**Kick-off: tracked bomb disposal robot**

Police bomb squads need a heavy robot that can fetch, hold and carry a suspect object while its operator stays at a distance. We shall build a tracked vehicle with an arm, a gripper and cameras, worked by radio. Plan for 20 a year.

What the squads ask for:

- **Load:** hold 20 kg at full stretch, at least 1.3 m from the arm's shoulder. On level ground it must not tip, whichever way the arm points.
- **Grip:** objects up to 180 mm wide, round ones included.
- **Access:** pass a door 750 mm wide and 1.9 m high. The running gear may be 1.4 m long at most.
- **Mass:** 350 kg at most, for the van's ramp.
- **Ground:** 0.5 m/s on the flat, a 30° ramp, a 150 mm kerb, and 80 mm of ground clearance.
- **Energy:** 24 V on board, for two hours at an average of 600 W. If the batteries give off gas, ventilate them to EN 62485-2.
- **Weather:** outdoor use, IP54.
- **Safety:** a stop button on the vehicle. When power fails or the button is pressed, vehicle and arm stay where they are, on the ramp too.
- **Sight:** the way ahead, the object in the grip and an overview, by day and night.
- **Repair:** a squad's mechanic changes worn running surfaces singly, and takes off a damaged gripper whole, with hand tools.

We are a special-vehicle builder with our own machining, sheet-metal, welding and paint shops. Regular suppliers cast, forge, extrude, mould plastics and rubber, cut gears, heat-treat and populate circuit boards. Drives, bearings and cameras can be bought from catalogues.

## Design

## What the brief asks in newtons

**1. Load cases.** I choose a reach of 700 + 340 + 433 = 1,473 mm from shoulder to grip point. The load then puts 20 × 9.81 × 1.473 = 289 N m on the shoulder. The arm's own weight adds an estimated 350 N m. On the ramp, 350 kg asks 350 × 9.81 × sin 30° = 1,717 N of the tracks.

## Fitting between door posts without tipping

**2. The hull hangs between the tracks.** Tracks 100 mm wide, centred 570 mm apart, make the vehicle 670 mm wide. With a 50 mm gap on either side, that leaves a hull of 370 mm. A hull above the tracks could be wider, but its floor would rise from 98 mm to about 375 mm and lift the batteries with it.

**3. Batteries as ballast.** Two sealed lead-acid batteries of 12 V and 85 Ah hold 2,040 Wh; the mission takes 1,200 Wh. A lithium pack would be lighter, but their 52 kg, low in the hull, steadies the arm. With a mass of 291 kg, arm and load shift the centre of gravity by about (640 + 76) / (311 × 9.81) = 0.23 m. The 76 N m comes from the shoulder's 110 mm offset. The track's centre lies at 0.285 m.

**4. A welded aluminium hull.** A folded 6 mm tub in 5052 closes two 12 mm sides in 6061, which carry the running gear. Flat and folded parts need no tooling at 20 a year. A welded wall separates the battery bay from the switchgear.

## Tracks that a squad can mend

**5. Links bolted on a belt.** A one-piece rubber track needs a large mould, and one cut scraps it all. I bolt 56 steel links, each with a rubber pad cured on it, across a bought lugged belt. Two studs hold each link. The 2,240 pads a year justify a small mould.

**6. Bogies and kerbs.** Each side has two rocking bogies with two wheels each. Two rubber springs of 300 N/mm, 60 mm either side of the pivot, give 2 × 300 × 60² = 2.16 million N mm/rad, or 38 N m per degree. The front idler's axis stands 252 mm up, so a kerb meets a rising track. A screw slides the idler to tension the belt.

**7. Track drive.** The belt's cords run at a radius of 124 mm. Two 750 W gearmotors of 120 N m give 2 × 120 / 0.124 = 1,935 N. At 46 rpm the speed is 0.6 m/s. Each 4 N m brake holds 4 × 65 = 260 N m at the sprocket.

## Joints that hold and let wires through

**8. Worm gears.** A linear actuator can't give the shoulder's 230° with a simple lever. A planetary gear on the joint's axis would block the hollow shafts that carry wires at turret and elbow. A worm turns the motor out of the way and gives 27:1 in one step.

Turret, shoulder and elbow share one set: module 4, a case-hardened worm, and a bronze wheel 28 mm wide. At 640 N m the teeth carry 640 / 0.054 = 11.9 kN. I estimate 590 MPa on the flanks, of 670 allowed for 1,500 hours. The wrist has a smaller set of module 2 with 38 teeth.

| Axis | Needed, N m | Rated, N m | Output power, used / available |
|---|---|---|---|
| Shoulder | 289 + about 350 | 640 | 67 / 96 W |
| Elbow | 152 for the load, plus forearm and hand | 270 | 42 / 58 W |
| Wrist pitch | 85 for the load, plus the hand | 140 | 29 / 35 W |
| Turret, tilted 10° | 716 × sin 10° = 124 | 220 | 46 / 58 W |
| Wrist roll, load 100 mm off axis | 20 | 20 | 21 / 42 W |

The available power allows for 70 % efficiency in the planetary stages, 55 % in the large worms and 50 % in the wrist's. Pan and tilt have 5 N m each, enough for 5 kg at 100 mm.

**9. Bearings and hubs.** The turret's tapered roller bearings stand 160 mm apart, so 716 N m loads each with about 4.5 kN. Hexagons carry torque from wheel to shaft and from shaft to arm; lock nuts clamp them.

**10. The upper arm.** It is milled from solid 6061, 120 × 46 mm, and a 4 mm cover closes it. Its depth comes from the 30 mm hubs and their nuts, not from strength: 640 N m bends the bays to about 10 MPa.

## A grip that doesn't squeeze the object out

**11. Parallel jaws.** Simple scissor jaws would stand about 20° askew each on a 180 mm object, and push it out unless friction exceeded 0.36. Two parallelograms keep the pads parallel, apart from a slight taper for the pins' play, and open to 200 mm. V-grooves hold round work.

A 16 × 2 mm screw at 6 N m and 20 % efficiency pulls 3.8 kN. Through levers of 22 and 140 mm each jaw presses with at least 296 N. Friction of 196 / (2 × 296) = 0.33 then lifts 20 kg. That leaves no reserve for a wet object: the screw must get 12 N m, which halves the friction needed but also the speed. A gear motor that strong has yet to be found for the hollow roll spindle, and the screw's bearing and the links must be recalculated. The screw's 2.5° lead angle keeps the grip without power.

**12. A hand that comes off whole.** It slips over a hub that stays on the wrist. Two M8 screws and one plug lie under its rear cover.

## Wires, current and stopping

**13. Cables.** Slip rings serve the turret and the wrist roll. At the elbow, wires lie loose in the hollow shaft, so its ±110° spreads over about 200 mm. At the wrist's pitch joint, too, they twist in a hollow shaft. Loops in protective tubing or sleeve serve the other joints.

**14. Supply.** Tracks, arm and logic take 78 + 20 + 4 = 102 A, behind a 125 A fuse. The stop button has two contacts: one drops the main contactor, the other cuts the track amplifiers' enable line and applies the tracks' brakes.

**15. Sight.** A pan-tilt zoom camera stands on the elbow's mast. Fixed cameras on turret and gripper watch the way and the object. White and infrared lamps serve at night. A bought radio carries commands and pictures; its range is to be tested, and the operator's set isn't in the model yet and must be added.

## Making

- **Laser-cut, some folded:** hull, turret box, flat covers, mast, track links and sprockets.
- **Milled:** gear housings, upper arm, bogies and most of the gripper. Forty common worm housings a year don't justify casting tools.
- **Turned:** shafts, axles, worms, pins and drums; worms are hardened and ground.
- **Moulded rubber:** track pads, tyres and jaw pads.
- **Spun, sawn or bent:** wheel dishes; camera case and riser tube; cable conduits.
- **Bought:** motors, belts, bearings, seals, encoders, slip rings, cameras, batteries and switchgear.

## Assembly and service

1. Weld and paint the hull; fit idlers, bogies and track drives.
2. Lay the bare belts, bolt on the links, then fit dishes and outer guards.
3. Fit electrics and batteries.
4. Build the turret drive into its box and screw the box to the deck.
5. Add shoulder, upper arm and forearm; lay the arm harness.
6. Build the hand on the bench, slip it on, then add the camera head.
7. Set the sensors and test the stop circuit.

In service, each track link unscrews by itself. The batteries lift out under the front lid once their strap is off.

## Check against the brief

| Target | Verdict |
|---|---|
| 20 kg at 1.3 m | Reach met, 1,473 mm; load to be tested, as the shoulder has no reserve at its rated torque; the arm's estimated 350 N m must first be summed from its parts |
| No tipping | To be tested; estimated shift 0.23 m |
| 180 mm grip | Opening met, 200 mm; holding stays open until the screw gets its 12 N m, and is then to be tested |
| Door 750 × 1,900 mm | Met with the arm ahead: 670 mm wide, and 1,580 mm high with the upper arm raised 31° and the elbow bent down 41° |
| Length 1.4 m | Met, 1.26 m |
| Mass 350 kg | 291 kg estimated; to be weighed |
| 0.5 m/s | Met, 0.6 m/s |
| 30° ramp | To be tested: at 350 kg the rated pull of 1,935 N leaves only 218 N for the tracks' own drag; if that is more, the motors' maker must say how long they bear the excess; grip and stability too |
| 150 mm kerb | To be tested |
| Clearance 80 mm | Met, about 93 mm under the bogies |
| Two hours at 600 W | To be tested: 2,040 Wh is the nominal capacity, and lead-acid batteries give less in a two-hour discharge and in the cold |
| Battery ventilation | To be tested: the vents have 13 cm² in and out, of 11 needed, but filter mats throttle them, the batteries stand 5 mm from the walls and a long pad covers part of each upper vent and bars the air's way up to it; short pads, clear of the vents, must let the air rise between them, and the vents must grow if the flow through the mats and past the batteries falls short |
| IP54 | To be tested; the covers of turret box, hand and lamp housings have no gaskets in the model and must get them |
| Holds when stopped | By the sums, yes: each track's brake holds 260 N m, of 1,717 × 0.124 / 2 = 106 needed, and the shoulder's 0.4 × 210 × 27 = 2,268, of 640; to be tested on the ramp |
| Sight | Three views provided, but the turret's camera turns with the arm and sees the way ahead only while the arm points there, so a fixed camera and lamp must go on the hull's nose, with no joint in their leads inside the battery bay; night range to be tested |
| Field repair | Met for links and hand; missed for the tyres, which are bonded to their wheels; the wheels must get a sliding fit on their axles, so that each comes off whole once the track is off, the last one together with the sprocket |
| 20 a year | Met by the processes chosen |

These weak spots remain; three of them must change, one must pass a test, and one needs a supplier:

- The arm has no hard stops; sensors and controller end its travel. A failed sensor could drive the arm into someone, even within its range, so the controller must cut any joint whose sensor doesn't follow its motor's voltage. Shoulder, elbow and wrist must also get stops that bear their peak torque and the momentum of their motors.
- The joints have no slipping clutch; motor current limits their own torque, but not a push from outside. Driving the lowered gripper against a kerb at the tracks' rated pull can put 1,935 × 0.69 = 1,335 N m on the shoulder, whose peak is 800. Elbow and wrist lie in the same path, so all three must get clutches that slip just above their peak torque.
- The turret can't slew the loaded, fully stretched arm across a 30° ramp: that asks 716 × sin 30° = 358 N m, and its peak is 300. Stretched out on a slope, the arm could also tip the vehicle, so a tilt sensor must limit reach, slewing and driving there; tip tests set the limits.
- With the arm straight back, the centre of gravity may pass the rear bogies' pivots, and the rubber springs must then hold the hull level. A tip test with 20 kg has to prove that; if the hull leans too far, stiffer springs must go in, which ride harder.
- The turret's 150 W gearmotor has only 126 mm of length, which narrows the choice of supplier; one must be found, or the motor given more room.

None of these changes is in the model that follows. We hold its release until grip, vents, gaskets, nose camera, operator's set, tyres, the arm's sensor check, stops and clutches, the turret's motor, slope limit and the tip test aft are settled.

design.py (build123d, millimetres) builds the pieces and their assembly, and ends with product, the parts list, where each made piece names the folder of its shop programs. Its other words: bodies: what moves as one, the first standing still; joins: how the copies of a body hold; joints: a tree, each at 0 in the pose drawn; stops: copies that meet at the end of a range; loops: pins that close a linkage; couples: gears, screws, belts and cables; order: each copy with the way it comes from, and how far; show: about six seconds of the product at work; bends: pressed aside as the other moves; yearly: how many are made in a year; spec: the ratings, loads, sizes and flows of such a product; drives: what moves each axis; tools: tool points with their payload; harnesses: wires and cables with their ends, holds and runs, cut to length. Part 1 of 5:

FILE: design.py
"""Tracked bomb disposal robot: a skid-steered hull, a worm-driven arm with a parallel gripper, and a pan-tilt camera."""

from contextlib import contextmanager
from functools import partial
from itertools import count, groupby
from math import acos, asin, atan, atan2, cos, degrees, dist, hypot, pi, radians, sin, sqrt, tan
from types import SimpleNamespace

from build123d import *


# ---------------------------------------------------------------- Pose, in degrees
SLEW, LIFT, ELBOW_BEND, WRIST_LIFT, ROLL, PANNED, TILT = 37, 31, 41, 3, 5, -2, 14

# ---------------------------------------------------------------- Standard parts
PITCH = {3: 0.5, 4: 0.7, 5: 0.8, 6: 1, 8: 1.25, 10: 1.5, 12: 1.75, 16: 2, 20: 2.5}
CLEAR = {3: 3.4, 4: 4.5, 5: 5.5, 6: 6.6, 8: 9, 10: 11, 12: 13.5}
HEAD = {3: 5.5, 4: 7, 5: 8.5, 6: 10, 8: 13, 10: 16, 12: 18}
SOCKET = {3: 2.5, 4: 3, 5: 4, 6: 5, 8: 6, 10: 8, 12: 10}
LOCK_NUTS = {12: ("KM1", 22, 4, 1, 17), 25: ("KM5", 38, 7, 1.5, 32), 30: ("KM6", 45, 7, 1.5, 38), 40: ("KM8", 58, 9, 1.5, 50),
             45: ("KM9", 65, 10, 1.5, 56), 50: ("KM10", 70, 11, 1.5, 61)}  # DIN 981: name, outside, height, pitch, small face
BEARINGS = {"6205": (25, 52, 15), "6206": (30, 62, 16), "6207": (35, 72, 17), "32010": (50, 80, 20), "32008": (40, 68, 19),
            "7204": (20, 47, 14), "7006": (30, 55, 13), "7005": (25, 47, 12), "7201": (12, 32, 10),
            "61810": (50, 65, 7), "3301": (12, 37, 19)}  # bore, outside, width
PLAY = 0.05  # comes off a shaft or spigot that slides into its bore
TIGHT = 0.03  # comes off a bore whose bearing ring has a shoulder on one side only
BOND = 0.03  # goes on a bore whose thin bearing ring slides in, with retaining compound
FIT = 0.01  # goes on a journal that turns in its bearing: the middle of k5
LEAD_IN, SHIM_T = 0.5, 0.5

# ---------------------------------------------------------------- Hull
HULL_HALF, SIDE_T, TUB_T, TUB_BEND = 185, 12, 6, 10
INNER_HALF = HULL_HALF - SIDE_T
NOSE_Y, FLOOR_Z, FRAME_Z, FRAME_T, FRAME_HALF, FRAME_END = -450, 98, 343, 12, 210, 500
TAIL_Y = 590
HULL_LINE = [(NOSE_Y, FRAME_Z), (NOSE_Y, 127), (-405, FLOOR_Z), (470, FLOOR_Z), (TAIL_Y, 165), (TAIL_Y, 300),
             (FRAME_END, FRAME_Z)]
HATCHES = [(-426, -140), (-92, 245), (285, 470)]
GASKET_T, GASKET_HALF, DECK_STRIP_T, LID_T = 4, 180, 2.5, 10  # the lids squeeze the foam by three eighths
LID_Z = FRAME_Z + FRAME_T + DECK_STRIP_T
DECK_Z = LID_Z + LID_T
DECK_ROW = 202
BASE_SCREWS = [(s * DECK_ROW, y) for s in (-1, 1) for y in (-90, 10, 110, 205)]
REAR_LID_SCREWS = [(s * DECK_ROW, y) for s in (-1, 1) for y in (285, 380, 475)]
LID_FRONT, LID_BACK, BASE_FRONT, BASE_BACK = -433, -108, -106, 264
LID_BLOCKS, LID_BLOCK_SCREWS = [(-194, -442), (194, -442)], [(-8, 0), (8, 0)]
LATCHES, LID_DOWELS, DECK_EYE = [(-60, -84), (110, -84)], [(-192, -270), (192, -270)], (168, -80)
LID_LIP, FINGER_NOTCH = 3, (-200, -130)
CORNER_EYES, TOW_EYE = [(-164, 333), (164, 333)], (0, 278)
ISOLATOR, CHARGE_SOCKET, VENT = (0, 258), (0, 202), (40, 258)
BULKHEADS, BULKHEAD_T, BAY_WALL_Y, BAY_WALL_T = (-412, -137), 10, -115, 6
BAY_GLANDS, BAY_VENTS, BAY_VENT_D = [(-132, 328), (132, 328)], [(-265, 160), (-265, 311)], 44
SHELF_Y, SHELF_Z, SHELF_T, FUSE_FEET = 420, 298, 6, [(-88, 0), (88, 0)]
FUSED_BARS, BAR_FEET = {"Battery": (153, 15), "Supply": (114, 10)}, [(0, -32), (0, 32)]  # x and fuse of each
BATTERY, BATTERY_Y, BATTERY_PAD, PAD_Z, STRAP_SHIM = (168, 260, 212), -272, 5, 290, 1.6
STRAP_T, MAIN_FUSE_FEET = 6, [(0, -21), (0, 21)]
BILGE_Z = FLOOR_Z + TUB_T
CLEATS, CLEAT_T, MOUNT_X, MOUNT_H, TRAY_T = (-62, 218), 15, 150, 15, 4
TRAY_Z = BILGE_Z + CLEAT_T + MOUNT_H + TRAY_T
RAIL_Z, RAIL_T, RAIL_W, RAIL_ENDS, RIBS = 240, 10, 48, (-290, 370), (-120, 355)
BOSS_AT, BOSS_LENGTH, BOSS_FLOOR = (120, 282), 85, 68

# ---------------------------------------------------------------- Running gear
TRACK_X, TRACK_W, BELT_W, BELT_T, CLEAT_H, CLEAT_L, LINKS = 285, 100, 80, 12, 15, 30, 56
LUG_W, LUG_H, LUG_ROOT, LUG_TIP, FIRST_CLEAT = 16, 14, 22, 10, 16
LINK_L, LINK_W, LINK_T, PAD_DRAFT, STUD_ROW, STUD_D, STUD_H = 16, 93, 6, 5, 30.5, 12, 11
WHEEL_R, RIM_D, WHEEL_HALF, GROOVE_HALF, HUB_D, HUB_PCD = 105, 156, 23, 10, 76, 64
GROOVE_D, WHEEL_FLANGE_D, WHEEL_FLANGE_T = 152, 200, 4
WHEEL_Z = CLEAT_H + BELT_T + WHEEL_R
BOGIES, WHEEL_PITCH, BOGIE_X, BOGIE_T = (-205, 221), 213, 205, 25
BOGIE_SWING, BOGIE_HUB, PIVOT_FLANGE = 4, 50, 68
PIVOT_SCREWS = [(y, z) for y in (-24, 24) for z in (-13, 13)]
SPRING_Y, SPRING_D, SPRING_H, SPRING_SQUEEZE = 60, 40, 30, 4
SPRING_X, BOGIE_HORN = BOGIE_X + BOGIE_T / 2, RAIL_Z - SPRING_H + SPRING_SQUEEZE - WHEEL_Z
IDLER, IDLER_R = (-500, 252), 80
DRIVE, DRIVE_R, SPROCKET_TEETH = (505, 230), 118, 16
DISH_T, DISH_DEPTH = 3, 24
ROAD_DISH, IDLER_DISH = (60, 90, 114), (48, 76, 89)  # radii of floor, mouth and rim
GUIDE_T, GUIDE_JAW_T, SLIDER_T, TONGUE_HALF, ADJUSTER_X, SLOT_END = 28, 48, 25, 22, 200, -425
TONGUE, ADJUSTER_L = (11, 42), 90
IDLER_BACK, IDLER_OUT = 32, 14  # the slider's travel each way
GUIDE_SCREWS = [(y, IDLER[1] + s * 64) for y in (-425, -365) for s in (1, -1)]  # the slider passes between their heads
SLIDER_SCREWS = [(-462, IDLER[1] + 38), (-405, IDLER[1] - 6)]
DRIVE_PCD, DRIVE_SPIGOT, DRIVE_SEAT, DRUM_W, DRUM_WEB, DRUM_PCD, GUARD_PCD = 116, 84, 30, 33, 16, 120, 164
SPROCKET_T = 15
DRIVE_BEARINGS, MOTOR_PILOT = (INNER_HALF + 6, 229), 3
DRIVE_KEYS = (130, TRACK_X)

# ---------------------------------------------------------------- Worm joints
# A joint's frame: z along the output shaft, from the middle of the wheel; the worm lies along x, at y = centres.
BIG = SimpleNamespace(
    name="Joint", module=4, teeth=27, worm_d=36, centres=72, face=28, thread=28, neck=26, stub=14,
    wheel_flats=48, wheel_nut=45, collar=66, chamber=120, floor=18,
    front=48, back=-42, half=72, low=-66, high=118, rear_z=-28, gap=8, hexagon=44, hub=30, bore=25, tail=35, tail_z=-80,
    front_bearing="32010", rear_bearing="32008", worm_bearing="7204", ring=60,
    cap=74, cap_pcd=62, cap_screw=5, cap_screws=6, cover=65, cover_t=8, cover_pitch=52, cover_screw=8, boss=88, boss_z=-57, motor=52)
SMALL = SimpleNamespace(
    name="Wrist", module=2, teeth=38, worm_d=24, centres=50, face=18, thread=17, neck=17, stub=9,
    wheel_flats=32, wheel_nut=30, collar=44, chamber=84, floor=13,
    front=38, back=-38, half=50, low=-65, high=78, rear_z=-25, gap=2, hexagon=27, hub=20, bore=14, tail=20, tail_z=-56,
    front_bearing="7006", rear_bearing="7005", worm_bearing="7201", ring=38,
    cap=54, cap_pcd=44, cap_screw=4, cap_screws=4, cover=48, cover_t=4, cover_pitch=38, cover_screw=5, boss=72, boss_z=-44, motor=36)
# The throated wheels are clamped on hexagons of their shafts, so the drive is positive from the motor's brake to the link.
# At the rated 640 and 140 N m (ISO 14521) their flanks bear 590 and 480 MPa of the 670 that CuSn12 takes for 1500 hours,
# and their roots 64 and 61 MPa of shear of the 92 that it takes without end; the peaks are 80 and 88.
LONG_FRONT = 139  # the turret's and the shoulder's outer bearing stands this far from the wheel
CROWN = 0.01  # comes off the ends of the wheels' teeth, so that they bear from the middle
SEAL_ROOM, BACKLASH, CAP_T, SENSOR_PCD, SENSOR_T, POT_PCD = 6, 0.25, 6, 78, 14, 62
TAIL_SEAL, CARRIER_T, SENSOR_LID_T = (BIG.tail, 50, 7), 8, 5
SENSOR_FACE = BIG.boss_z - CARRIER_T
GREASE_PORT, GREASE_VENT, ELBOW_GREASE_PORT = (-49, -3), (30, -3), (-30, -3)
FACE_SCREWS = [(-61, -38), (61, -38), (-45, 98), (45, 98)]
FOOT_X, HOUSING_FEET, BLOCK_FEET = 58, (-14, 28), (62, 102)
ROOF_X, HOUSING_ROOF, BLOCK_ROOF = (10, 55), -25, 120

# ---------------------------------------------------------------- Turret and shoulder
TURRET_Y, TURRET_Z, BOX_HALF, BOX_DEEP, BOX_T, BOX_TOP_T = 66, 447, 193, 120, 8, 15
BOX_TOP = TURRET_Z + BIG.front + BOX_TOP_T
PEDESTAL_D, PEDESTAL_RIM, RIM_T, GUSSET_T = 94, 134, 10, 8
GUSSETS = {"Long": (180, (0, 180)), "Corner": (150, (35, 145, 215, 325)), "Short": (116, (90, 270))}
COLLAR_PCD, BOX_GLAND, BOX_SEAM, BOX_SCREW = 96, (-5, 412), 128, (-120, 422)
END_FLANGE, END_FLANGE_T, END_FLANGE_LIP, END_FLANGE_PCD = 57, 5, 6, 42
COVER_ROW, COVER_COLUMN = (-90, -45, 0, 45, 90), (385, 425, 465)  # the side covers' screws
RISER_D, RISER_WALL, RISER_SEAT, RISER_L = 28, 1.5, 10, 200
TURRET_RING_D, TURRET_RING_L, RING_BOX, ROTOR_SPIGOT = 64, 150, 42, 20
STOP_BUTTON, READY_LAMP, AERIAL = (-150, -74), (-95, -74), (-164, 234)
AERIAL_STUD, AERIAL_FOOT, AERIAL_SCREWS = (-28, 0), 28, [(-14, -13), (-14, 13)]
SHOULDER_U, SHOULDER_V, SHOULDER_Z, TURNTABLE_T = 110, -48, 690, 21
HOOD_Z, HOOD_HALF, HOOD_T, HOOD_FLOOR_T = SHOULDER_Z + BIG.high, 83, 3, 8
HOOD_LINE = [(180, 873), (75, 931), (-45, 931), (-118, 864), (-70, HOOD_Z)]
HOOD_SCREWS, HOOD_POD = (-20, 120), 160
HOOD_GLANDS = {"arm": (-42, 58), "shoulder": (-45, 0)}
HOOD_BRACKET, ELBOW_BRACKET = (18, -52), (-BIG.half, 90)
BRACKET_LINE, BRACKET_HALF, BRACKET_T, BRACKET_SCREWS = [(-28, 0), (0, 0), (0, 61)], 24, 3, [(-21, -14), (-21, 14)]
ARM_PLUGS = {"motors": ("M17 8", 20, (0, 24)), "hand": ("push-pull 22", 16, (-12, 48)),
             "head": ("push-pull 21", 16, (12, 48))}  # kind, the socket's thread and its place

# ---------------------------------------------------------------- Arm
UPPER_ARM, ARM_W, ARM_T, ARM_COVER_T, ARM_WALL = 700, 120, 46, 4, 10
ARM_SCREWS = [(x, s * 54) for x in (20, 185, 350, 515, 680) for s in (-1, 1)]
STRIP, STRIP_W, STRIP_H, TIE_AT = (120, 545), 40, 26, 222
STRIP_SCREWS = [(x, s * 15.5) for x in (140, 335, 525) for s in (-1, 1)]
CONDUIT_D, CONDUIT_WALL, CONDUIT_BEND, FLANGE_PCD = 20, 1.5, 32, 50
SPOUT_L = 16
ELBOW_CONDUIT, WRIST_CONDUIT = (32, 100, 110), (18, 80, 70)  # straight, bend, straight
FOREARM, WRIST_DROP, FOREARM_OUT, FOREARM_D, FOREARM_BAND, FLANGE_T = 340, 25, 35, 58, (38, 50), 16
STUB, STUB_HALF, STUB_HALF_H = (108, 160), 36, 33
FOREARM_SPIGOT, SPIGOT_L, FOREARM_BORE, SPIGOT_SCREWS, FOREARM_SOCKET = 54, 42, 38, (-32, -11), -30
GREASE_PLUG, CAN_LENGTH, CAN_LID_T, CAN_PCD = (-36, -18), 57, 5, 43
FOREARM_H = SMALL.centres - WRIST_DROP
FOREARM_SCREWS = [(s * 30, h) for s in (-1, 1) for h in (-20, 20)]
ELBOW_COVER_SCREWS = [(-52, -52), (74, 0), (52, 52), (-52, 52)]

# ---------------------------------------------------------------- Hand
HAND_OFFSET, HAND_BACK, HAND_FRONT, HAND_TOP, HAND_LOW, HAND_SIDE, BARREL_R, HAND_WALL = 74, -75, 58, 37, -52, -74, 50, 6
ROLL_MODULE, ROLL_TEETH, PINION_TEETH, ROLL_GEAR, ROLL_BEARINGS = 1.5, 52, 20, (44, 56), (-35, 33)
ROLL_CENTRES = ROLL_MODULE * (ROLL_TEETH + PINION_TEETH) / 2
HAND_SCREWS, PINION_ANGLE = [(66, 31), (66, -46), (-65, -44), (-46, 14)], 205
HAND_FRONT_SCREWS = [*HAND_SCREWS, (-22, -46), (22, -46)]
SPINDLE_NOSE, SPINDLE_END, SPINDLE_BORE, SMALL_MOTOR_PCD = 68, 75, 42, 26
NOSE_SCREWS = [(s * 25, t * 11.5) for s in (-1, 1) for t in (-1, 1)]
SLIP_RING_SCREWS, SLIP_RING_L, SPINDLE_TAIL, HAND_TAIL, ROTOR_T, DOG_W = [(0, -21), (0, 21)], 32, -77, -112, 6, 10
ROLL_MOTOR_L, GRIP_MOTOR_L = 130, 112
HUB_HALF, HUB_ENDS, HUB_SCREWS, NUT_ROOM, WIRE_WAY = 24, (-44, 31), [(59, -30), (59, 20)], 30.5, 45
ROLL_SLEEVE, ROLL_FLOAT = (50.2, 54.5), 0.1
PALM, PALM_HALF, PALM_GAP, PALM_T, PALM_TOP, PALM_END, CHEEK = (72, 97, 125), 66, 20, 8, 38, 285, (50, 147)
PALM_SCREWS, POST_X = [(111, -52), (111, 52)], 272
OUTER_PIVOT, INNER_PIVOT, FINGER, FINGER_W, FINGER_HALF, PIN_D, CROSS_PIN = (165, 56), (205, 34), 140, 16, 10, 8, 34
LINK_HALF, LINK_PANELS = 16, [(16, 78), (86, 118)]
JAW_HALF, JAW_TIP, JAW_FACE, JAW_BACK, JAW_CROWN, PAD_T, JAW_OPEN = 21, 150, 14, 10, 23, 3, 200
JAW_LAP, LAP_FACE, JAW_SCREWS, PAD_FROM = (38, 60), -2, [(51, -8), (51, 8)], 61
PAD_TOE, VEE_AT, VEE_HALF, VEE_DEPTH = 0.7, 88, 24, 10
BOTTLE_D, GRIP_X, SCREW_PITCH, RETAINER_Y, GRIP_POD, PALM_GLAND = 65, 433, 2, 30, 262, 86
RETAINER_T, RETAINER_L, SPINDLE_SHIM, WIPER = 8, 24.5, 1, (22, 28, 5)
CROSS_HALF, CROSS_NOSE, CROSS_THREAD, SCREW_CAP = 10, 35.5, (-14, 17), (22, 30)

# ---------------------------------------------------------------- Mast and cameras
MAST_T, MAST_FOOT, MAST_LEAN, MAST_FOOT_SCREWS = 10, 47, 45, (-52, 0)
POST_OUT, POST_SEAT, POST_SIDE, MAST_POST_D, MAST_POST_L, POST_PILOT = 86, -33, 11, 34, 38, (18, 7)  # its place from the elbow's axis
MAST_BLOCK, MAST_BOLT_SEAT = (42, 54, 58), 42
MAST_LINE = [(86, MAST_FOOT), (96, 57, 2), (-9, 162, 40), (-68, 222, 10), (-68, 231, 3), (-172, 231, 4), (-160, 137), (-165, 77, 10), (-126, MAST_FOOT, 10)]
PAN_S, PAN_H, HEAD_BOX, HEAD_FLANGE, HEAD_PCD = -110, 230, (80, 70, 50), 7, 28
HEAD_FEET = [(x, z) for x in (-33, 33) for z in (-7, -43)]
YOKE_T, YOKE_HALF, YOKE_V, TILT_H = 10, 38, -128, 138
CAMERA, CAMERA_WALL, CAMERA_R, CAMERA_HALF, CAMERA_RISE, CAMERA_OUT, CRADLE_T = 90, 4, 18, 95, 20, 59, 4
CRADLE_SCREWS, CASE_SCREW_X = [(-35, -15), (-35, 15), (10, -15), (10, 15)], 89
WINDOW_CLIPS, CAMERA_GLAND, CAMERA_SOCKET = [(-40, 0), (40, 0)], (0, 22), (-52, 15)
SOCKET_H, PLUG_H, PLUG_REACH = 10, 18, 24
POD_PITCH, POD_H, POD_L, LAMP_D, LAMP_L = 45, 46, 56, 36, 28
POD_SCREWS, POD_LID_SCREWS = [(-14, -POD_PITCH / 2), (-14, POD_PITCH / 2)], [(y, z) for y in (-24, 24) for z in (-18, 18)]

# ---------------------------------------------------------------- Electrics on the tray
BOARD_T, SPACER_H = 1.6, 8
DRIVE_BOARD, CONTROL_BOARD = (78, 116), (200, 90)
DRIVE_BOARDS, CONTROL_AT = [(x, 148) for x in (-123, -41, 41, 123)], (-40, -22)
CONTACTOR_AT, EARTH_AT, DRIVE_BAR_AT, RADIO_AT, POST_AT = (120, 52), (83, -25), (122, -25), (-105, 56), (26, 220)
UNIT_FEET = {"contactor": [(-34, 0), (34, 0)], "radio": [(-50, 0), (50, 0)]} | dict.fromkeys(("earth", "drive"), [(0, -42), (0, 42)])
AMPLIFIERS, AMPLIFIER_FEET = [(-85, 262), (85, 262)], [(x, z) for x in (-62, 62) for z in (-30, 30)]


# ================================================================ Features
ADD, CUT = Mode.ADD, Mode.SUBTRACT
CENTRE = [(0, 0)]


def across(axis, at):
    """The sketch plane square to an axis; its two coordinates are the other two axes, in order."""
    return {"x": Plane.YZ.offset(at), "y": Plane.XZ.offset(-at), "z": Plane.XY.offset(at)}[axis]


def pull(sketch, axis, length, mode):
    extrude(sketch, amount=length, dir=[float(axis == a) for a in "xyz"], mode=mode)


def slab(corners, start, end, axis="z", mode=ADD):
    """Extrudes a polygon; a corner's third number is its radius."""
    with BuildSketch(across(axis, start)) as outline:
        Polygon(*[c[:2] for c in corners], align=None)
        for x, y, radius in (c for c in corners if len(c) == 3 and c[2]):
            fillet(outline.vertices().sort_by_distance((x, y, 0))[0], radius)
    pull(outline.sketch, axis, end - start, mode)


def block(a, b, span, radius=0, axis="z", mode=ADD):
    """Extrudes the rectangle a by b, with round corners, over a span of the axis."""
    slab([(a[0], b[0], radius), (a[1], b[0], radius), (a[1], b[1], radius), (a[0], b[1], radius)], *span, axis, mode)


def rod(d, start, end, at=CENTRE, axis="z", mode=ADD):
    with BuildSketch(across(axis, start)) as circles:
        with Locations(*at):
            Circle(d / 2)
    pull(circles.sketch, axis, end - start, mode)


def holes(d, start, end, at=CENTRE, axis="z"):
    rod(d, start, end, at, axis, CUT)


def slot(a, b, width, start, end, axis="z", mode=CUT):
    """A round-ended bar or slot between the centres a and b."""
    with BuildSketch(across(axis, start)) as outline:
        SlotCenterPoint(((a[0] + b[0]) / 2, (a[1] + b[1]) / 2), b, width)
    pull(outline.sketch, axis, end - start, mode)


def hexagon(flats, start, end, at=CENTRE, axis="z", mode=ADD):
    with BuildSketch(across(axis, start)) as outline:
        with Locations(*at):
            RegularPolygon(flats / 2, 6, major_radius=False)
    pull(outline.sketch, axis, end - start, mode)


def hexagon_flats(flats, start, end):
    """Mills six flats on a shaft."""
    with BuildSketch(across("z", start)) as waste:
        Circle(flats)
        RegularPolygon(flats / 2, 6, major_radius=False, mode=CUT)
    pull(waste.sketch, "z", end - start, CUT)


def turn(profile, mode=ADD, on=Plane.XZ):
    """Revolves corners (diameter, z) about z; a corner's third number is its chamfer."""
    with BuildSketch(on) as half:
        Polygon(*[(c[0] / 2, c[1]) for c in profile], align=None)
        for d, z, size in (c for c in profile if len(c) == 3):
            chamfer(half.vertices().sort_by_distance((d / 2, z, 0))[0], size)
    revolve(half.sketch, Axis(on.origin, on.y_dir), mode=mode)


def sink(d, size, mouth, inward, at=CENTRE, axis="z"):
    """A 90 degree countersink of that size on holes of diameter d; inward is +1 or -1 along the axis."""
    plane = across(axis, mouth)
    way = Vector([inward * (axis == a) for a in "xyz"])
    with Locations(*[Plane(plane.from_local_coords(p), z_dir=way) for p in at]):
        Cone(d / 2 + size, d / 2, size, align=(Align.CENTER, Align.CENTER, Align.MIN), mode=CUT)


def seat(d, mouth, floor, at=CENTRE, axis="z"):
    """A bore with a lead-in at its mouth."""
    holes(d, mouth, floor, at, axis)
    sink(d, LEAD_IN, mouth, 1 if floor > mouth else -1, at, axis)


def countersunk(size, mouth, end, at, axis="z"):
    """Holes for ISO 10642 screws."""
    holes(CLEAR[size], mouth, end, at, axis)
    sink(CLEAR[size], (2.24 * size - CLEAR[size]) / 2, mouth, 1 if end > mouth else -1, at, axis)


def counterbored(size, mouth, floor, end, at, axis="z"):
    """Holes for ISO 4762 screws whose heads bear on the floor."""
    holes(CLEAR[size], mouth, end, at, axis)
    holes(HEAD[size] + 1, mouth, floor, at, axis)


def polar(radius, angle, about=(0, 0)):
    return about[0] + radius * cos(radians(angle)), about[1] + radius * sin(radians(angle))


def circle_of(number, pcd, first=45, about=(0, 0)):
    return [polar(pcd / 2, first + 360 * k / number, about) for k in range(number)]


def shifted(points, *origins):
    return [(x + u, y + v) for u, v in origins for x, y in points]


def both(half):
    return -half, half


def tooth_gap(module, teeth, z):
    """The section at z of the gap between two 20 degree involute teeth, the first of which lies on +x."""
    pitch_r = module * teeth / 2
    base_r, root_r = pitch_r * cos(radians(20)), pitch_r - 1.25 * module
    first_r, last_r = max(base_r, root_r + 0.45 * module), pitch_r + 1.3 * module
    thickness = pi * module / 2 - BACKLASH
    involute = lambda r: tan(acos(base_r / r)) - acos(base_r / r)
    half_tooth = lambda r: degrees(thickness / 2 / pitch_r + involute(pitch_r) - involute(r))
    radii = [first_r + (last_r - first_r) * k / 5 for k in range(6)]
    with BuildSketch(Plane.XY.offset(z)) as gap:
        with BuildLine():
            ends = []
            for tooth, way in ((0, 1), (360 / teeth, -1)):
                flank = [polar(r, tooth + way * half_tooth(r)) for r in radii]
                foot = polar(root_r, tooth + way * (half_tooth(first_r) + degrees(0.15 * module / root_r)))
                Spline(*flank)
                Line(foot, flank[0])
                ends.append((foot, flank[-1]))
            floor, mouth = zip(*ends)
            Line(*floor)
            RadiusArc(*mouth, -last_r)
        make_face()
    return gap.sketch.face()


def tooth_gaps(module, teeth, start, end):
    """Cuts spur teeth in a blank; one tooth lies on +x."""
    gap = extrude(tooth_gap(module, teeth, start - 1), amount=end - start + 2, dir=(0, 0, 1), mode=Mode.PRIVATE)
    with PolarLocations(0, teeth):
        add(gap, mode=CUT)


def sheet_section(line, thickness, radius):
    """The section of a bent sheet whose outside follows the line, with the metal on its left."""
    ways = [(Vector(b) - Vector(a)).normalized() for a, b in zip(line, line[1:])]
    outside, inside = [], []
    for point, before, after in zip(line, ways[:1] + ways, ways + ways[-1:]):
        mitre = (before + after) * (thickness / (1 + before.dot(after)))
        bend = before.cross(after).Z
        radii = (0, 0) if abs(bend) < 1e-6 else (radius + thickness, radius)[::1 if bend > 0 else -1]
        outside.append((*point, radii[0]))
        inside.append((point[0] - mitre.Y, point[1] + mitre.X, radii[1]))
    return outside + inside[::-1]


# ================================================================ Hull
def make_hull_tub():
    with BuildPart() as tub:
        slab(sheet_section(HULL_LINE, TUB_T, TUB_BEND), *both(INNER_HALF), "x")
        holes(CLEAR[8], NOSE_Y, NOSE_Y + TUB_T, CORNER_EYES, "y")
        holes(CLEAR[12], NOSE_Y, NOSE_Y + TUB_T, [TOW_EYE], "y")
        holes(22.5, TAIL_Y - TUB_T, TAIL_Y, [ISOLATOR, CHARGE_SOCKET], "y")  # 22 mm panel holes
        holes(12.5, TAIL_Y - TUB_T, TAIL_Y, [VENT], "y")
    return tub.part


def hull_side(inside):
    """The bogies' screws are sunk into its inner face, at that height."""
    with BuildPart() as side:
        slab([HULL_LINE[0], *[(*p, TUB_BEND + TUB_T) for p in HULL_LINE[1:-1]], HULL_LINE[-1]], 0, SIDE_T)
        holes(DRIVE_SPIGOT, 0, SIDE_T, [DRIVE])
        holes(CLEAR[10], 0, SIDE_T, circle_of(4, DRIVE_PCD, about=DRIVE))
        for y in BOGIES:
            holes(20, 0, SIDE_T, [(y, WHEEL_Z)])
            countersunk(8, inside, SIDE_T - inside, shifted(PIVOT_SCREWS, (y, WHEEL_Z)))
        holes(10, 0, SIDE_T, GUIDE_SCREWS)
        holes(12, 0, SIDE_T, [BOSS_AT])
        holes(BAY_VENT_D + 0.2, 0, SIDE_T, BAY_VENTS)
    return side.part


def make_left_hull_side():
    return hull_side(0)


def make_right_hull_side():
    return hull_side(SIDE_T)


DECK_SCREWS = BASE_SCREWS + REAR_LID_SCREWS + shifted(LID_BLOCK_SCREWS, *LID_BLOCKS)


def deck_outline(half, thickness):
    block(both(half), (NOSE_Y, FRAME_END), (0, thickness), 4)
    for hatch in HATCHES:
        block(both(INNER_HALF - 1), hatch, (0, thickness), 3, mode=CUT)
    slot((0, HATCHES[0][1] - 10), (0, BULKHEADS[1] + BULKHEAD_T / 2), 13, 0, thickness)  # reaches the battery strap's screw


def finger_notch(s, thickness):
    """Lets the fingers under the battery lid's edge."""
    block(sorted((s * (FRAME_HALF - 18), s * (FRAME_HALF + 10))), FINGER_NOTCH, (0, thickness), 8, mode=CUT)


def make_deck_frame():
    with BuildPart() as frame:
        deck_outline(FRAME_HALF, FRAME_T)
        for s in (-1, 1):
            finger_notch(s, FRAME_T)
        holes(8, 0, FRAME_T, LID_DOWELS)
        holes(6, 0, FRAME_T, DECK_SCREWS)
    return frame.part


def make_deck_gasket():
    with BuildPart() as gasket:
        deck_outline(GASKET_HALF, GASKET_T)
    return gasket.part


def make_deck_strip():
    """Lies beside the gasket: the turret and the lids are screwed down solid on it."""
    with BuildPart() as strip:
        block((GASKET_HALF, FRAME_HALF), (NOSE_Y, FRAME_END), (0, DECK_STRIP_T), 4)
        finger_notch(1, DECK_STRIP_T)
        for d, points in ((8.5, LID_DOWELS), (CLEAR[6], DECK_SCREWS)):
            holes(d, 0, DECK_STRIP_T, [p for p in points if p[0] > 0])
    return strip.part


def make_bulkhead():
    """The batteries stand between two of these."""
    top = BILGE_Z + BATTERY[2] - STRAP_SHIM
    with BuildPart() as bulkhead:
        block(both(INNER_HALF), (BILGE_Z + 8, top), (0, BULKHEAD_T))
        block(both(INNER_HALF - 15), (BILGE_Z + 38, PAD_Z - 15), (0, BULKHEAD_T), 15, mode=CUT)
        holes(6, top, top - 18, [(0, BULKHEAD_T / 2)], "y")
    return bulkhead.part


def make_bay_wall():
    """Welded in all round, it keeps the batteries' gas from the contactor, the motors and the boards."""
    with BuildPart() as wall:
        block(both(INNER_HALF), (BILGE_Z, FRAME_Z), (0, BAY_WALL_T))
        holes(4, 0, BAY_WALL_T, shifted(AMPLIFIER_FEET, *AMPLIFIERS))
        holes(20, 0, BAY_WALL_T, BAY_GLANDS)
    return wall.part


def make_fuse_shelf():
    """Carries the fuse block and the two fused busbars right under the rear lid."""
    with BuildPart() as shelf:
        block(both(INNER_HALF), both(38), (0, SHELF_T))
        holes(4, 0, SHELF_T, FUSE_FEET + shifted(BAR_FEET, *((x, 0) for x, _ in FUSED_BARS.values())))
    return shelf.part


STRAP_SCREWS = [(0, y + BULKHEAD_T / 2) for y in BULKHEADS]


def make_battery_strap():
    with BuildPart() as strap:
        block(both(20), (STRAP_SCREWS[0][1] - 10, STRAP_SCREWS[1][1] + 10), (0, STRAP_T), 5)
        holes(CLEAR[6], 0, STRAP_T, STRAP_SCREWS)
        holes(4, 0, STRAP_T, shifted(MAIN_FUSE_FEET, (0, BATTERY_Y)))
    return strap.part


def make_battery_pad():
    with BuildPart() as pad:
        block(both(110), both(8), (0, BATTERY_PAD), 2)
    return pad.part


def make_floor_cleat():
    with BuildPart() as cleat:
        block(both(MOUNT_X + 12), both(12), (0, CLEAT_T), 3)
        holes(6, 0, CLEAT_T, [(x, 0) for x in both(MOUNT_X)])
    return cleat.part


def make_stop_rail():
    with BuildPart() as rail:
        block((0, RAIL_W), RAIL_ENDS, (0, RAIL_T))
        holes(CLEAR[8], 0, RAIL_T, [(SPRING_X - HULL_HALF, y + v) for y in BOGIES for v in both(SPRING_Y)])
    return rail.part


def make_rail_rib():
    with BuildPart() as rib:
        slab([(0, 0), (RAIL_W, 0), (RAIL_W, 50, 6), (12, 75), (0, 75)], 0, RAIL_T)
    return rib.part


def make_battery_lid():
    with BuildPart() as lid:
        block(both(FRAME_HALF), (LID_FRONT, LID_BACK), (0, LID_T), 4)
        holes(8.2, 0, 6, LID_DOWELS)
    return lid.part


def make_rear_lid():
    with BuildPart() as lid:
        block(both(FRAME_HALF), (BASE_BACK + 2, FRAME_END), (0, LID_T), 4)
        holes(CLEAR[6], 0, LID_T, REAR_LID_SCREWS)
    return lid.part


def make_lid_block():
    """The battery lid's near edge hooks under its lip, which is short enough for the lid to tip up 7 degrees and slide out."""
    with BuildPart() as toe:
        block(both(16), (-8, LID_FRONT + LID_LIP - LID_BLOCKS[0][1]), (0, LID_T + 4), 2)
        block(both(17), (7, 19), (0, LID_T + 0.4), mode=CUT)
        counterbored(6, LID_T + 4, 7.5, 0, LID_BLOCK_SCREWS)
    return toe.part


def make_lid_latch():
    """A quarter turn takes it 8 mm clear of the lid."""
    with BuildPart() as latch:
        block(both(16), (-38, 12), (0, 6), 10)
        holes(CLEAR[8], 0, 6)
    return latch.part


def make_side_boss():
    with BuildPart() as boss:
        turn([(CLEAR[12], 0), (48, 0, 1), (48, BOSS_LENGTH, 3), (26, BOSS_LENGTH, 1), (26, BOSS_FLOOR),
              (CLEAR[12], BOSS_FLOOR)])
    return boss.part


def board_holes(size):
    columns = both(size[0] / 2 - 5) + ((0,) if size[0] > 150 else ())
    return [(x, y) for x in columns for y in both(size[1] / 2 - 5)]


BOARD_POSTS = shifted(board_holes(DRIVE_BOARD), *DRIVE_BOARDS) + shifted(board_holes(CONTROL_BOARD), CONTROL_AT)
TRAY_UNITS = {"contactor": CONTACTOR_AT, "earth": EARTH_AT, "drive": DRIVE_BAR_AT, "radio": RADIO_AT}
TRAY_MOUNTS = [(x, y) for x in both(MOUNT_X) for y in CLEATS]


def make_tray():
    with BuildPart() as tray:
        block(both(166), (CLEATS[0] - 14, CLEATS[1] + 14), (0, TRAY_T), 8)
        holes(CLEAR[6], 0, TRAY_T, TRAY_MOUNTS + [POST_AT])
        holes(3, 0, TRAY_T, BOARD_POSTS)
        for unit, at in TRAY_UNITS.items():
            holes(4, 0, TRAY_T, shifted(UNIT_FEET[unit], at))
    return tray.part


def bare_board(size):
    with BuildPart() as board:
        block(both(size[0] / 2), both(size[1] / 2), (0, BOARD_T))
        holes(3.2, 0, BOARD_T, board_holes(size))
    return board.part


def make_drive_board():
    return bare_board(DRIVE_BOARD)


def make_control_board():
    return bare_board(CONTROL_BOARD)


# ================================================================ Running gear
TRACK_WHEELS = [(DRIVE, DRIVE_R), (IDLER, IDLER_R), ((BOGIES[0] - WHEEL_PITCH / 2, WHEEL_Z), WHEEL_R),
                ((BOGIES[1] + WHEEL_PITCH / 2, WHEEL_Z), WHEEL_R)]
LINK_STUDS = [(0, y) for y in both(STUD_ROW)]


def track_wraps():
    """For each wheel that bends the track: centre, radius, and the angles at which the track meets and leaves it."""
    pairs = zip(TRACK_WHEELS, TRACK_WHEELS[1:] + TRACK_WHEELS[:1])
    leaves = [degrees(atan2(b[1] - a[1], b[0] - a[0]) - acos((r - q) / dist(a, b))) for (a, r), (b, q) in pairs]
    return [(c, r, on, on + (off - on) % 360) for (c, r), on, off in zip(TRACK_WHEELS, leaves[-1:] + leaves, leaves)]


def track_stations():
    """A point on the belt's inner face and the outward angle for each cleat, evenly spaced along the cords."""
    wraps, stretches = track_wraps(), []
    for (c, r, on, off), (c2, r2, *_) in zip(wraps, wraps[1:] + wraps[:1]):
        stretches += [(radians(off - on) * (r + BELT_T / 2), c, r, on, True),
                      (dist(polar(r, off, c), polar(r2, off, c2)), c, r, off, False)]
    pitch, along, stations = sum(s[0] for s in stretches) / LINKS, FIRST_CLEAT, []
    for length, c, r, angle, curved in stretches:
        while along < length and len(stations) < LINKS:
            outward = angle + curved * degrees(along / (r + BELT_T / 2))
            stations.append((polar(0 if curved else along, outward + 90, polar(r, outward, c)), outward))
            along += pitch
        along -= length
    return stations


def belt_outline(out):
    wraps = track_wraps()
    with BuildSketch() as outline:
        with BuildLine():
            for (c, r, on, off), (c2, r2, *_) in zip(wraps, wraps[1:] + wraps[:1]):
                CenterArc(c, r + out, on, off - on)
                Line(polar(r + out, off, c), polar(r2 + out, off, c2))
        make_face()
    return outline.sketch


def link_frames():
    """A frame on the belt's outer face for each link: x along the track, y across it, z outward."""
    return [Pos(*point) * Rot(Z=angle) * Location(Plane.YZ.offset(BELT_T)) for point, angle in track_stations()]


def make_track_belt():
    """Carries the links; its lugs mesh with the sprocket, between the twin wheels."""
    with BuildPart() as lug:
        slab([(2, -LUG_ROOT / 2), (2, LUG_ROOT / 2), (-LUG_H, LUG_TIP / 2), (-LUG_H, -LUG_TIP / 2)], *both(LUG_W / 2))
    with BuildPart() as belt:
        extrude(belt_outline(BELT_T), amount=BELT_W / 2, both=True)
        extrude(belt_outline(0), amount=BELT_W / 2, both=True, mode=CUT)
        with Locations(*[Pos(*point) * Rot(Z=angle) for point, angle in track_stations()]):
            add(lug.part)
        with Locations(*[frame * Pos(*at, -BELT_T / 2) for frame in link_frames() for at in LINK_STUDS]):
            Cylinder(CLEAR[6] / 2, BELT_T + 2, mode=CUT)
    return belt.part


def make_track_link():
    """A steel bar across the belt; two studs clamp the belt against it."""
    with BuildPart() as link:
        block(both(LINK_L / 2), both(LINK_W / 2), (0, LINK_T))
        holes(6, 0, LINK_T, LINK_STUDS)
    return link.part


def make_track_pad():
    """Vulcanised on its link; a worn pad is changed with it."""
    with BuildPart() as pad:
        half = [(CLEAT_L / 2, 0), (CLEAT_L / 2 - 1.5, CLEAT_H - 1.5), (CLEAT_L / 2 - 3, CLEAT_H)]
        slab(half + [(-x, z) for x, z in half[::-1]], *both(TRACK_W / 2), "y")
        for end, shoulder, crown in zip(*(both(TRACK_W / 2 - back) for back in (0, (LINK_T + 3) * tan(radians(PAD_DRAFT)), 7))):
            slab([(end, 0), (end, CLEAT_H), (crown, CLEAT_H), (shoulder, LINK_T + 3)], *both(CLEAT_L), "x", CUT)
        block(both(LINK_L / 2), both(TRACK_W / 2), (0, LINK_T), mode=CUT)
    return pad.part


def wheel_hub():
    """Seats for two sealed 6205 C3 bearings (P7, as the aluminium hub turns), and the hub cap's screws."""
    _, outside, width = BEARINGS["6205"]
    holes(outside - 6, *both(WHEEL_HALF))
    for s in (-1, 1):
        seat(outside - TIGHT, s * WHEEL_HALF, s * (WHEEL_HALF - width))
    holes(4, WHEEL_HALF, WHEEL_HALF - 15, circle_of(3, HUB_PCD, 90))


def make_road_wheel():
    """Two flanges back the tyres and guide the track's lugs; the groove between them clears the sprocket however the bogie rocks."""
    flange = GROOVE_HALF + WHEEL_FLANGE_T
    half = [(GROOVE_D, GROOVE_HALF), (WHEEL_FLANGE_D, GROOVE_HALF), (WHEEL_FLANGE_D, flange), (RIM_D, flange), (RIM_D, WHEEL_HALF, 1),
            (0, WHEEL_HALF)]
    with BuildPart() as wheel:
        turn([(d, -z, *edge) for d, z, *edge in half[::-1]] + half)
        for s in (-1, 1):
            turn([(HUB_D, s * 7), (RIM_D - 16, s * 7), (RIM_D - 16, s * WHEEL_HALF), (HUB_D, s * WHEEL_HALF)], CUT)
        wheel_hub()
    return wheel.part


def make_tyre():
    """Bonded to the wheel's rim, and to the side and edge of its flange."""
    width, d = WHEEL_HALF - GROOVE_HALF - 1, 2 * WHEEL_R + 1  # the load flattens it by half a millimetre
    with BuildPart() as tyre:
        turn([(RIM_D + 0.2, WHEEL_FLANGE_T), (WHEEL_FLANGE_D + 0.2, WHEEL_FLANGE_T), (WHEEL_FLANGE_D + 0.2, 0), (d, 0), (d, width),
              (RIM_D + 0.2, width)])
    return tyre.part


def make_idler_wheel():
    d, groove = 2 * IDLER_R, 2 * (IDLER_R - LUG_H - 3)
    with BuildPart() as wheel:
        turn([(0, -WHEEL_HALF), (d, -WHEEL_HALF, 1), (d, -GROOVE_HALF), (groove, -GROOVE_HALF), (groove, GROOVE_HALF),
              (d, GROOVE_HALF), (d, WHEEL_HALF, 1), (0, WHEEL_HALF)])
        wheel_hub()
    return wheel.part


def dish_line(radii):
    floor, mouth, rim = radii
    return [(22, 0), (floor, 0), (mouth, DISH_DEPTH), (rim, DISH_DEPTH)]


def spun_dish(radii):
    corners = sheet_section(dish_line(radii), DISH_T, 6)
    with BuildPart() as dish:
        with BuildSketch(Plane.XZ) as half:
            Polygon(*[c[:2] for c in corners], align=None)
            for x, y, radius in (c for c in corners if c[2]):
                fillet(half.vertices().sort_by_distance((x, y, 0))[0], radius)
        revolve(axis=Axis.Z)
        holes(CLEAR[4], 0, DISH_T, circle_of(3, HUB_PCD, 90))
    return dish.part


def make_wheel_dish():
    return spun_dish(ROAD_DISH)


def make_idler_dish():
    return spun_dish(IDLER_DISH)


def make_hub_cap():
    with BuildPart() as cap:
        turn([(46, 0), (HUB_D, 0), (HUB_D, 9), (0, 9), (0, 6), (46, 6)])
        counterbored(4, 9, 5, 0, circle_of(3, HUB_PCD, 90))
    return cap.part


def axle_end(shoulder):
    """The profile from the shoulder out: a collar, the seat of two 6205 bearings and a DIN 471 groove."""
    d = BEARINGS["6205"][0]
    return [(32, shoulder), (32, -WHEEL_HALF), (d, -WHEEL_HALF), (d, WHEEL_HALF), (23.9, WHEEL_HALF),
            (23.9, WHEEL_HALF + 1.3), (d, WHEEL_HALF + 1.3), (d, WHEEL_HALF + 4.5, 1), (0, WHEEL_HALF + 4.5)]


def stud_end(shoulder, through):
    """The profile of a 20 mm shank pressed through a plate, with an M16 end for its nut."""
    face = shoulder - through
    return [(0, face - 16.5), (16, face - 16.5, 1.5), (16, face - 2), (13, face - 2), (13, face + 2),
            (20.04, face + 2, LEAD_IN), (20.04, shoulder)]


def make_wheel_axle():
    shoulder = BOGIE_X + BOGIE_T - TRACK_X
    with BuildPart() as axle:
        turn(stud_end(shoulder, BOGIE_T) + axle_end(shoulder))
    return axle.part


IDLER_SHOULDER = HULL_HALF + GUIDE_T + SLIDER_T - TRACK_X


def make_idler_axle():
    z = IDLER_SHOULDER
    with BuildPart() as axle:
        turn([(0, z - 20), (20, z - 20, 1.5), (20, z - 3), (17.6, z - 3), (17.6, z)] + axle_end(z))
        for s in (-1, 1):  # flats for a 27 mm spanner
            block(both(16), (z + 4, z + 20), (s * 13.5, s * 16), axis="x", mode=CUT)
    return axle.part


def make_bogie():
    """Rocks on two sealed 6206 bearings: a skid turn with the arm out puts 6 kN on each, of the 11 that it bears."""
    end, (_, outside, width) = WHEEL_PITCH / 2 + 22, BEARINGS["6206"]
    inner, outer = (SPRING_Y + v for v in both(SPRING_D / 2 + 1))
    half = [(end, -20, 18), (end, 22, 18), (outer, 22, 12), (outer, BOGIE_HORN, 1), (inner, BOGIE_HORN, 1), (inner, 39, 12)]
    with BuildPart() as bogie:
        slab([(0, -40, 60)] + half + [(-x, y, r) for x, y, r in half[::-1]], 0, BOGIE_T)
        for horn in ((inner, outer), (-outer, -inner)):  # the springs' seats
            block(horn, (BOGIE_HORN - 10, BOGIE_HORN), [BOGIE_T / 2 + v for v in both(SPRING_D / 2)], 1)
        rod(outside + 12, BOGIE_T, BOGIE_HUB)
        holes(outside - 6, 0, BOGIE_HUB)
        seat(outside - TIGHT, 0, width)
        seat(outside - TIGHT, BOGIE_HUB, BOGIE_HUB - width)
        seat(20, BOGIE_T, 0, [(x, 0) for x in both(WHEEL_PITCH / 2)])
    return bogie.part


def make_bogie_pivot():
    shoulder, d, groove = HULL_HALF - BOGIE_X, BEARINGS["6206"][0], BOGIE_HUB + 1.6  # DIN 471
    with BuildPart() as pivot:
        turn([(0, shoulder - 10), (20 - PLAY, shoulder - 10, 1), (20 - PLAY, shoulder), (PIVOT_FLANGE, shoulder),
              (PIVOT_FLANGE, shoulder + 10, 1), (36, shoulder + 10), (36, 0), (d, 0), (d, BOGIE_HUB), (28.6, BOGIE_HUB), (28.6, groove), (d, groove),
              (d, groove + 3, 1), (0, groove + 3)])
        holes(8, shoulder, shoulder + 10, PIVOT_SCREWS)
    return pivot.part


def make_end_washer():
    with BuildPart() as washer:
        rod(42, 0, 5)
        holes(CLEAR[10], 0, 5)
    return washer.part

def tensioner_guide(hand):
    """A fork for the slider's tongue. Its lower jaw is a thick, round-nosed fender, on whose ledge the slider rides."""
    (low, high), face, jaw = (IDLER[1] + v for v in both(TONGUE_HALF)), hand * GUIDE_T, hand * GUIDE_JAW_T
    with BuildPart() as guide:
        slab([(-350, 175, 8), (-350, 328, 8), (-492, 328, 18), (-492, high, 3), (SLOT_END, high, 9), (SLOT_END, low, 9),
              (-464, low, 6), (-506, 184, 30), (-452, 108, 16), (-408, 175, 20)], 0, jaw)
        slab([(-520, low), (-440, low), (-440, 100), (-340, 100), (-340, 340), (-440, 340), (-440, 308), (-468, 308), (-468, 340), (-520, 340)],
             face, jaw, mode=CUT)
        holes(CLEAR[10], 0, face, GUIDE_SCREWS)
        holes(10, 0, face, SLIDER_SCREWS)
    return guide.part


def make_left_tensioner_guide():
    return tensioner_guide(1)


def make_right_tensioner_guide():
    return tensioner_guide(-1)


def tensioner_slider(hand):
    """Its tongue runs in the guide, and takes the tension screw; its origin is on the idler's axis."""
    half, (nose, heel), face = TONGUE_HALF - 0.1, TONGUE, hand * SLIDER_T
    with BuildPart() as slider:
        slab([(-26, -half, 20), (-6, 54, 10), (122, 54, 6), (122, -half, 6)], 0, face)
        slab([(nose, -half, 3), (heel, -half, 9), (heel, half, 9), (nose, half, 3)], hand * (1 - GUIDE_T), 0)
        for y, z in shifted(SLIDER_SCREWS, (-IDLER[0], -IDLER[1])):
            slot((y - IDLER_BACK, z), (y + IDLER_OUT, z), CLEAR[10], 0, face)
        holes(20, face, 0)
        holes(12, nose, heel, [(0, hand * (ADJUSTER_X - HULL_HALF - GUIDE_T))], "x")
    return slider.part


def make_left_tensioner_slider():
    return tensioner_slider(1)


def make_right_tensioner_slider():
    return tensioner_slider(-1)


def make_drive_housing():
    inner, outer = DRIVE_BEARINGS
    (_, d, width), start = BEARINGS["6207"], INNER_HALF + MOTOR_PILOT + 1
    with BuildPart() as housing:
        turn([(d - 8, start), (DRIVE_SPIGOT - 0.3, start, 1), (DRIVE_SPIGOT - 0.3, HULL_HALF),
              (138, HULL_HALF), (138, HULL_HALF + 12, 1), (90, HULL_HALF + 12), (90, 256, 2), (d - 8, 256)])
        seat(d - TIGHT, start, inner + width)
        seat(d - TIGHT, 256, outer)
        holes(CLEAR[10], HULL_HALF, HULL_HALF + 12, circle_of(4, DRIVE_PCD))
    return housing.part


DRUM_FACE = SPROCKET_T / 2 + DRUM_WEB


def make_drive_shaft():
    inner, outer = DRIVE_BEARINGS[0], DRIVE_BEARINGS[1] + BEARINGS["6207"][2]
    d, journal, end = DRIVE_SEAT - 0.02, BEARINGS["6207"][0] + FIT, TRACK_X + DRUM_FACE - 0.5
    with BuildPart() as shaft:
        turn([(0, 100), (d, 100, 1), (d, inner - 5), (journal, inner - 5, 1), (journal, inner - 1.6), (33, inner - 1.6),
              (33, inner), (journal, inner), (journal, outer), (45, outer), (45, TRACK_X - DRUM_FACE, 1),
              (d, TRACK_X - DRUM_FACE), (d, end, 1), (0, end)])
        for z in DRIVE_KEYS:  # DIN 6885 keyseats, 8 x 7 x 40
            slot((0, z - 16), (0, z + 16), 8, DRIVE_SEAT / 2 - 4, DRIVE_SEAT / 2, "x")
        holes(10, end, end - 22)
    return shaft.part


def keyed_bore(start, end):
    holes(DRIVE_SEAT, start, end)
    block((0, DRIVE_SEAT / 2 + 3.3), both(4), (start, end), mode=CUT)  # DIN 6885 keyway


def make_sprocket():
    root = DRIVE_R - LUG_H - 2
    with BuildPart() as gap:
        slab([(root, -LUG_TIP / 2 - 1, 6), (DRIVE_R, -LUG_ROOT / 2 - 1), (DRIVE_R, LUG_ROOT / 2 + 1), (root, LUG_TIP / 2 + 1, 6)],
             *both(SPROCKET_T / 2))
    with BuildPart() as sprocket:
        rod(2 * DRIVE_R - 0.5, *both(SPROCKET_T / 2))
        with PolarLocations(0, SPROCKET_TEETH):
            add(gap.part, mode=CUT)
        holes(56, *both(SPROCKET_T / 2), circle_of(4, DRUM_PCD, 0))
        holes(8, *both(SPROCKET_T / 2), circle_of(4, DRUM_PCD))
        keyed_bore(*both(SPROCKET_T / 2))
    return sprocket.part


def make_drive_drum():
    """Its rim carries the belt's edge, outboard of the studs and of the last road wheel, which overlaps it."""
    rim = STUD_ROW + STUD_D / 2 + 0.5 - SPROCKET_T / 2
    with BuildPart() as drum:
        turn([(0, 0), (174, 0), (174, rim), (2 * DRIVE_R, rim), (2 * DRIVE_R, DRUM_W), (152, DRUM_W), (152, DRUM_WEB), (0, DRUM_WEB)])
        keyed_bore(0, DRUM_WEB)
        holes(CLEAR[8], 0, DRUM_WEB, circle_of(2, DRUM_PCD))
        holes(5, DRUM_W, DRUM_W - 14, circle_of(4, GUARD_PCD))
    return drum.part


def make_drive_guard():
    """One at each edge of the belt keeps the lugs on the sprocket."""
    with BuildPart() as guard:
        rod(254, 0, 5)
        holes(146, 0, 5)
        holes(CLEAR[5], 0, 5, circle_of(4, GUARD_PCD))
    return guard.part


def make_drive_cover():
    with BuildPart() as cover:
        rod(182, 0, 4)
        countersunk(5, 4, 0, circle_of(4, GUARD_PCD))
    return cover.part


# ================================================================ Worm joints
def worm_seat(j):
    """Where the worm's bearings begin and end, from its middle."""
    end = j.half - 5
    return end - BEARINGS[j.worm_bearing][2], end


def lead_angle(j):
    return degrees(atan(j.module / j.worm_d))


def worm_blank(j):
    journal, (start, end), tip = BEARINGS[j.worm_bearing][0] + FIT, worm_seat(j), j.worm_d + 2 * j.module
    with BuildPart() as blank:
        turn([(0, -end), (journal, -end, LEAD_IN), (journal, -start), (j.neck, -start), (j.neck, -j.thread),
              (tip, -j.thread, j.module), (tip, j.thread, j.module), (j.neck, j.thread), (j.neck, start),
              (journal, start), (journal, j.half + j.stub, LEAD_IN), (0, j.half + j.stub)])
        hexagon_flats(j.stub - PLAY, end + 1, j.half + j.stub)
    return blank.part


def worm(j):
    """A right-hand, single-start worm with straight 20 degree flanks; its hexagon enters the gearmotor."""
    lead, pitch_r = pi * j.module, j.worm_d / 2
    half_gap = lambda r: lead / 4 + (r - pitch_r) * tan(radians(20))
    root, out = pitch_r - 1.2 * j.module, pitch_r + 1.2 * j.module
    turns = int(j.thread / lead) + 2
    with BuildPart() as groove:
        with BuildLine():
            Helix(lead, lead, pitch_r)
        with BuildSketch(Plane.XZ):
            Polygon((root, -half_gap(root)), (out, -half_gap(out)), (out, half_gap(out)), (root, half_gap(root)), align=None)
        sweep(is_frenet=True)
    with BuildPart() as screw:
        add(worm_blank(j))
        for k in range(-turns, turns):
            with Locations(Pos(Z=(k + 0.25) * lead) * Rot(Z=90)):
                add(groove.part, mode=CUT)
    return screw.part


def wheel_blank(j):
    """Its rim is hollowed to the worm's root, with a fifth of a module to spare."""
    with BuildPart() as blank:
        rod(j.module * (j.teeth + 2.5), *both(j.face / 2))
        Torus(j.centres, j.worm_d / 2 - j.module, mode=CUT)
        holes(j.wheel_flats - 0.5, *both(j.face / 2))
    return blank.part


def wheel_root(j, z):
    """The root's radius at z from the wheel's middle: a quarter of a module clear of the worm's tip."""
    return j.centres - sqrt((j.worm_d / 2 + 1.25 * j.module) ** 2 - z ** 2)


def wheel_flank(j, z, radius, side):
    """The furthest point of this circle of the wheel that one flank of the worm sweeps as the two turn together."""
    def swept(angle):
        inward = j.centres - radius * cos(angle)
        half_thread = pi * j.module / 4 - (hypot(inward, z) - j.worm_d / 2) * tan(radians(20))
        play = BACKLASH / 2 + CROWN * (2 * z / j.face) ** 2
        flank = j.module * (pi + atan2(z, inward)) / 2 + side * (half_thread + play)
        return angle + (flank - radius * sin(angle)) / (j.module * j.teeth / 2)

    in_mesh = acos(min(1, wheel_root(j, z) / radius))
    return polar(radius, side * degrees(max(side * swept(in_mesh * k / 100) for k in range(-100, 101))))


def wheel_gap(j, z):
    """The section at z of the gap beside the tooth on +x."""
    root, rim = wheel_root(j, z), j.module * (j.teeth / 2 + 1.3)
    first, shares = root + 0.25 * j.module, [(k / 9) ** 1.3 for k in range(10)]
    radii = [first + (rim - first) * share for share in shares]
    with BuildSketch(Plane.XY.offset(z)) as gap:
        with BuildLine():
            sides = [[wheel_flank(j, z, r, side) for r in (root, *radii)] for side in (-1, 1)]
            for foot, *flank in sides:
                Line(foot, flank[0])
                add(Edge.make_spline([Vector(p) for p in flank], parameters=shares))
            Line(sides[0][0], sides[1][0])
            RadiusArc(sides[0][-1], sides[1][-1], -rim)
        make_face()
    return gap.sketch.face()


def worm_wheel(j):
    """Its flanks are the envelope of the worm's, as a hob would leave them, so the two bear along lines right across the face."""
    sections = [wheel_gap(j, (j.face / 2 + 0.5) * k / 5) for k in range(-5, 6)]
    with BuildPart() as wheel:
        add(wheel_blank(j))
        gap = loft(sections, mode=Mode.PRIVATE)
        with PolarLocations(0, j.teeth):
            add(gap, mode=CUT)
        hexagon(j.wheel_flats, *both(j.face / 2), mode=CUT)
    return wheel.part


def shaft_threads(j, front):
    """Diameter, free end and last turn of the threads for the bearing nut, the wheel nut and the hub nut."""
    rear, _, width = BEARINGS[j.rear_bearing]
    nut, hub_end = LOCK_NUTS[rear][2] + 1, front + j.gap + j.hub
    return [(rear, j.rear_z - width - nut, j.rear_z - width), (j.wheel_nut, j.rear_z + 3, -j.face / 2 - 1),
            (rear, hub_end + nut, hub_end + 1)]


def joint_shaft(j, front):
    (rear, a, b), (nut, c, d), (_, end, f) = shaft_threads(j, front)
    bore, _, width = BEARINGS[j.front_bearing]
    shoulder, corners, wheel = front - SEAL_ROOM - width, int(j.wheel_flats / cos(pi / 6)), j.face / 2
    with BuildPart() as shaft:
        turn([(j.bore, j.tail_z, 1), (j.tail, j.tail_z, LEAD_IN), (j.tail, a), (rear, a, 1), (rear, b), (rear - 2.2, b),
              (rear - 2.2, b + 3), (rear, b + 3), (rear, c), (nut, c, 1), (nut, d), (nut - 2.2, d), (nut - 2.2, d + 3),
              (corners, d + 3, 1.5), (corners, wheel), (j.collar, wheel), (j.collar, wheel + 4), (bore + 7, wheel + 4),
              (bore + 7, shoulder), (bore + FIT, shoulder), (bore + FIT, f - 3, 1.2), (rear - 2.2, f - 3), (rear - 2.2, f),
              (rear, f), (rear, end, 1), (j.bore, end, 1)])
        hexagon_flats(j.hexagon - PLAY, front + j.gap - 1, f)
        hexagon_flats(j.wheel_flats - PLAY, d + 3, wheel)
    return shaft.part


def seal_ring(j):
    bore, length = BEARINGS[j.front_bearing][0] + PLAY, SEAL_ROOM + j.gap
    with BuildPart() as ring:
        turn([(bore, 0, LEAD_IN), (j.ring, 0, LEAD_IN), (j.ring, length, LEAD_IN), (bore, length, LEAD_IN)])
    return ring.part


def cover_screws(j):
    return [(x, y) for x in both(j.cover_pitch) for y in both(j.cover_pitch)]


def cap_screws(j):
    return circle_of(j.cap_screws, j.cap_pcd, 0)


def output_seat(j, front):
    _, outside, width = BEARINGS[j.front_bearing]
    seat(outside, front, front - SEAL_ROOM - width)
    holes(outside - 7, front - SEAL_ROOM - width, front - SEAL_ROOM - width - 5)  # room for the bearing's cage
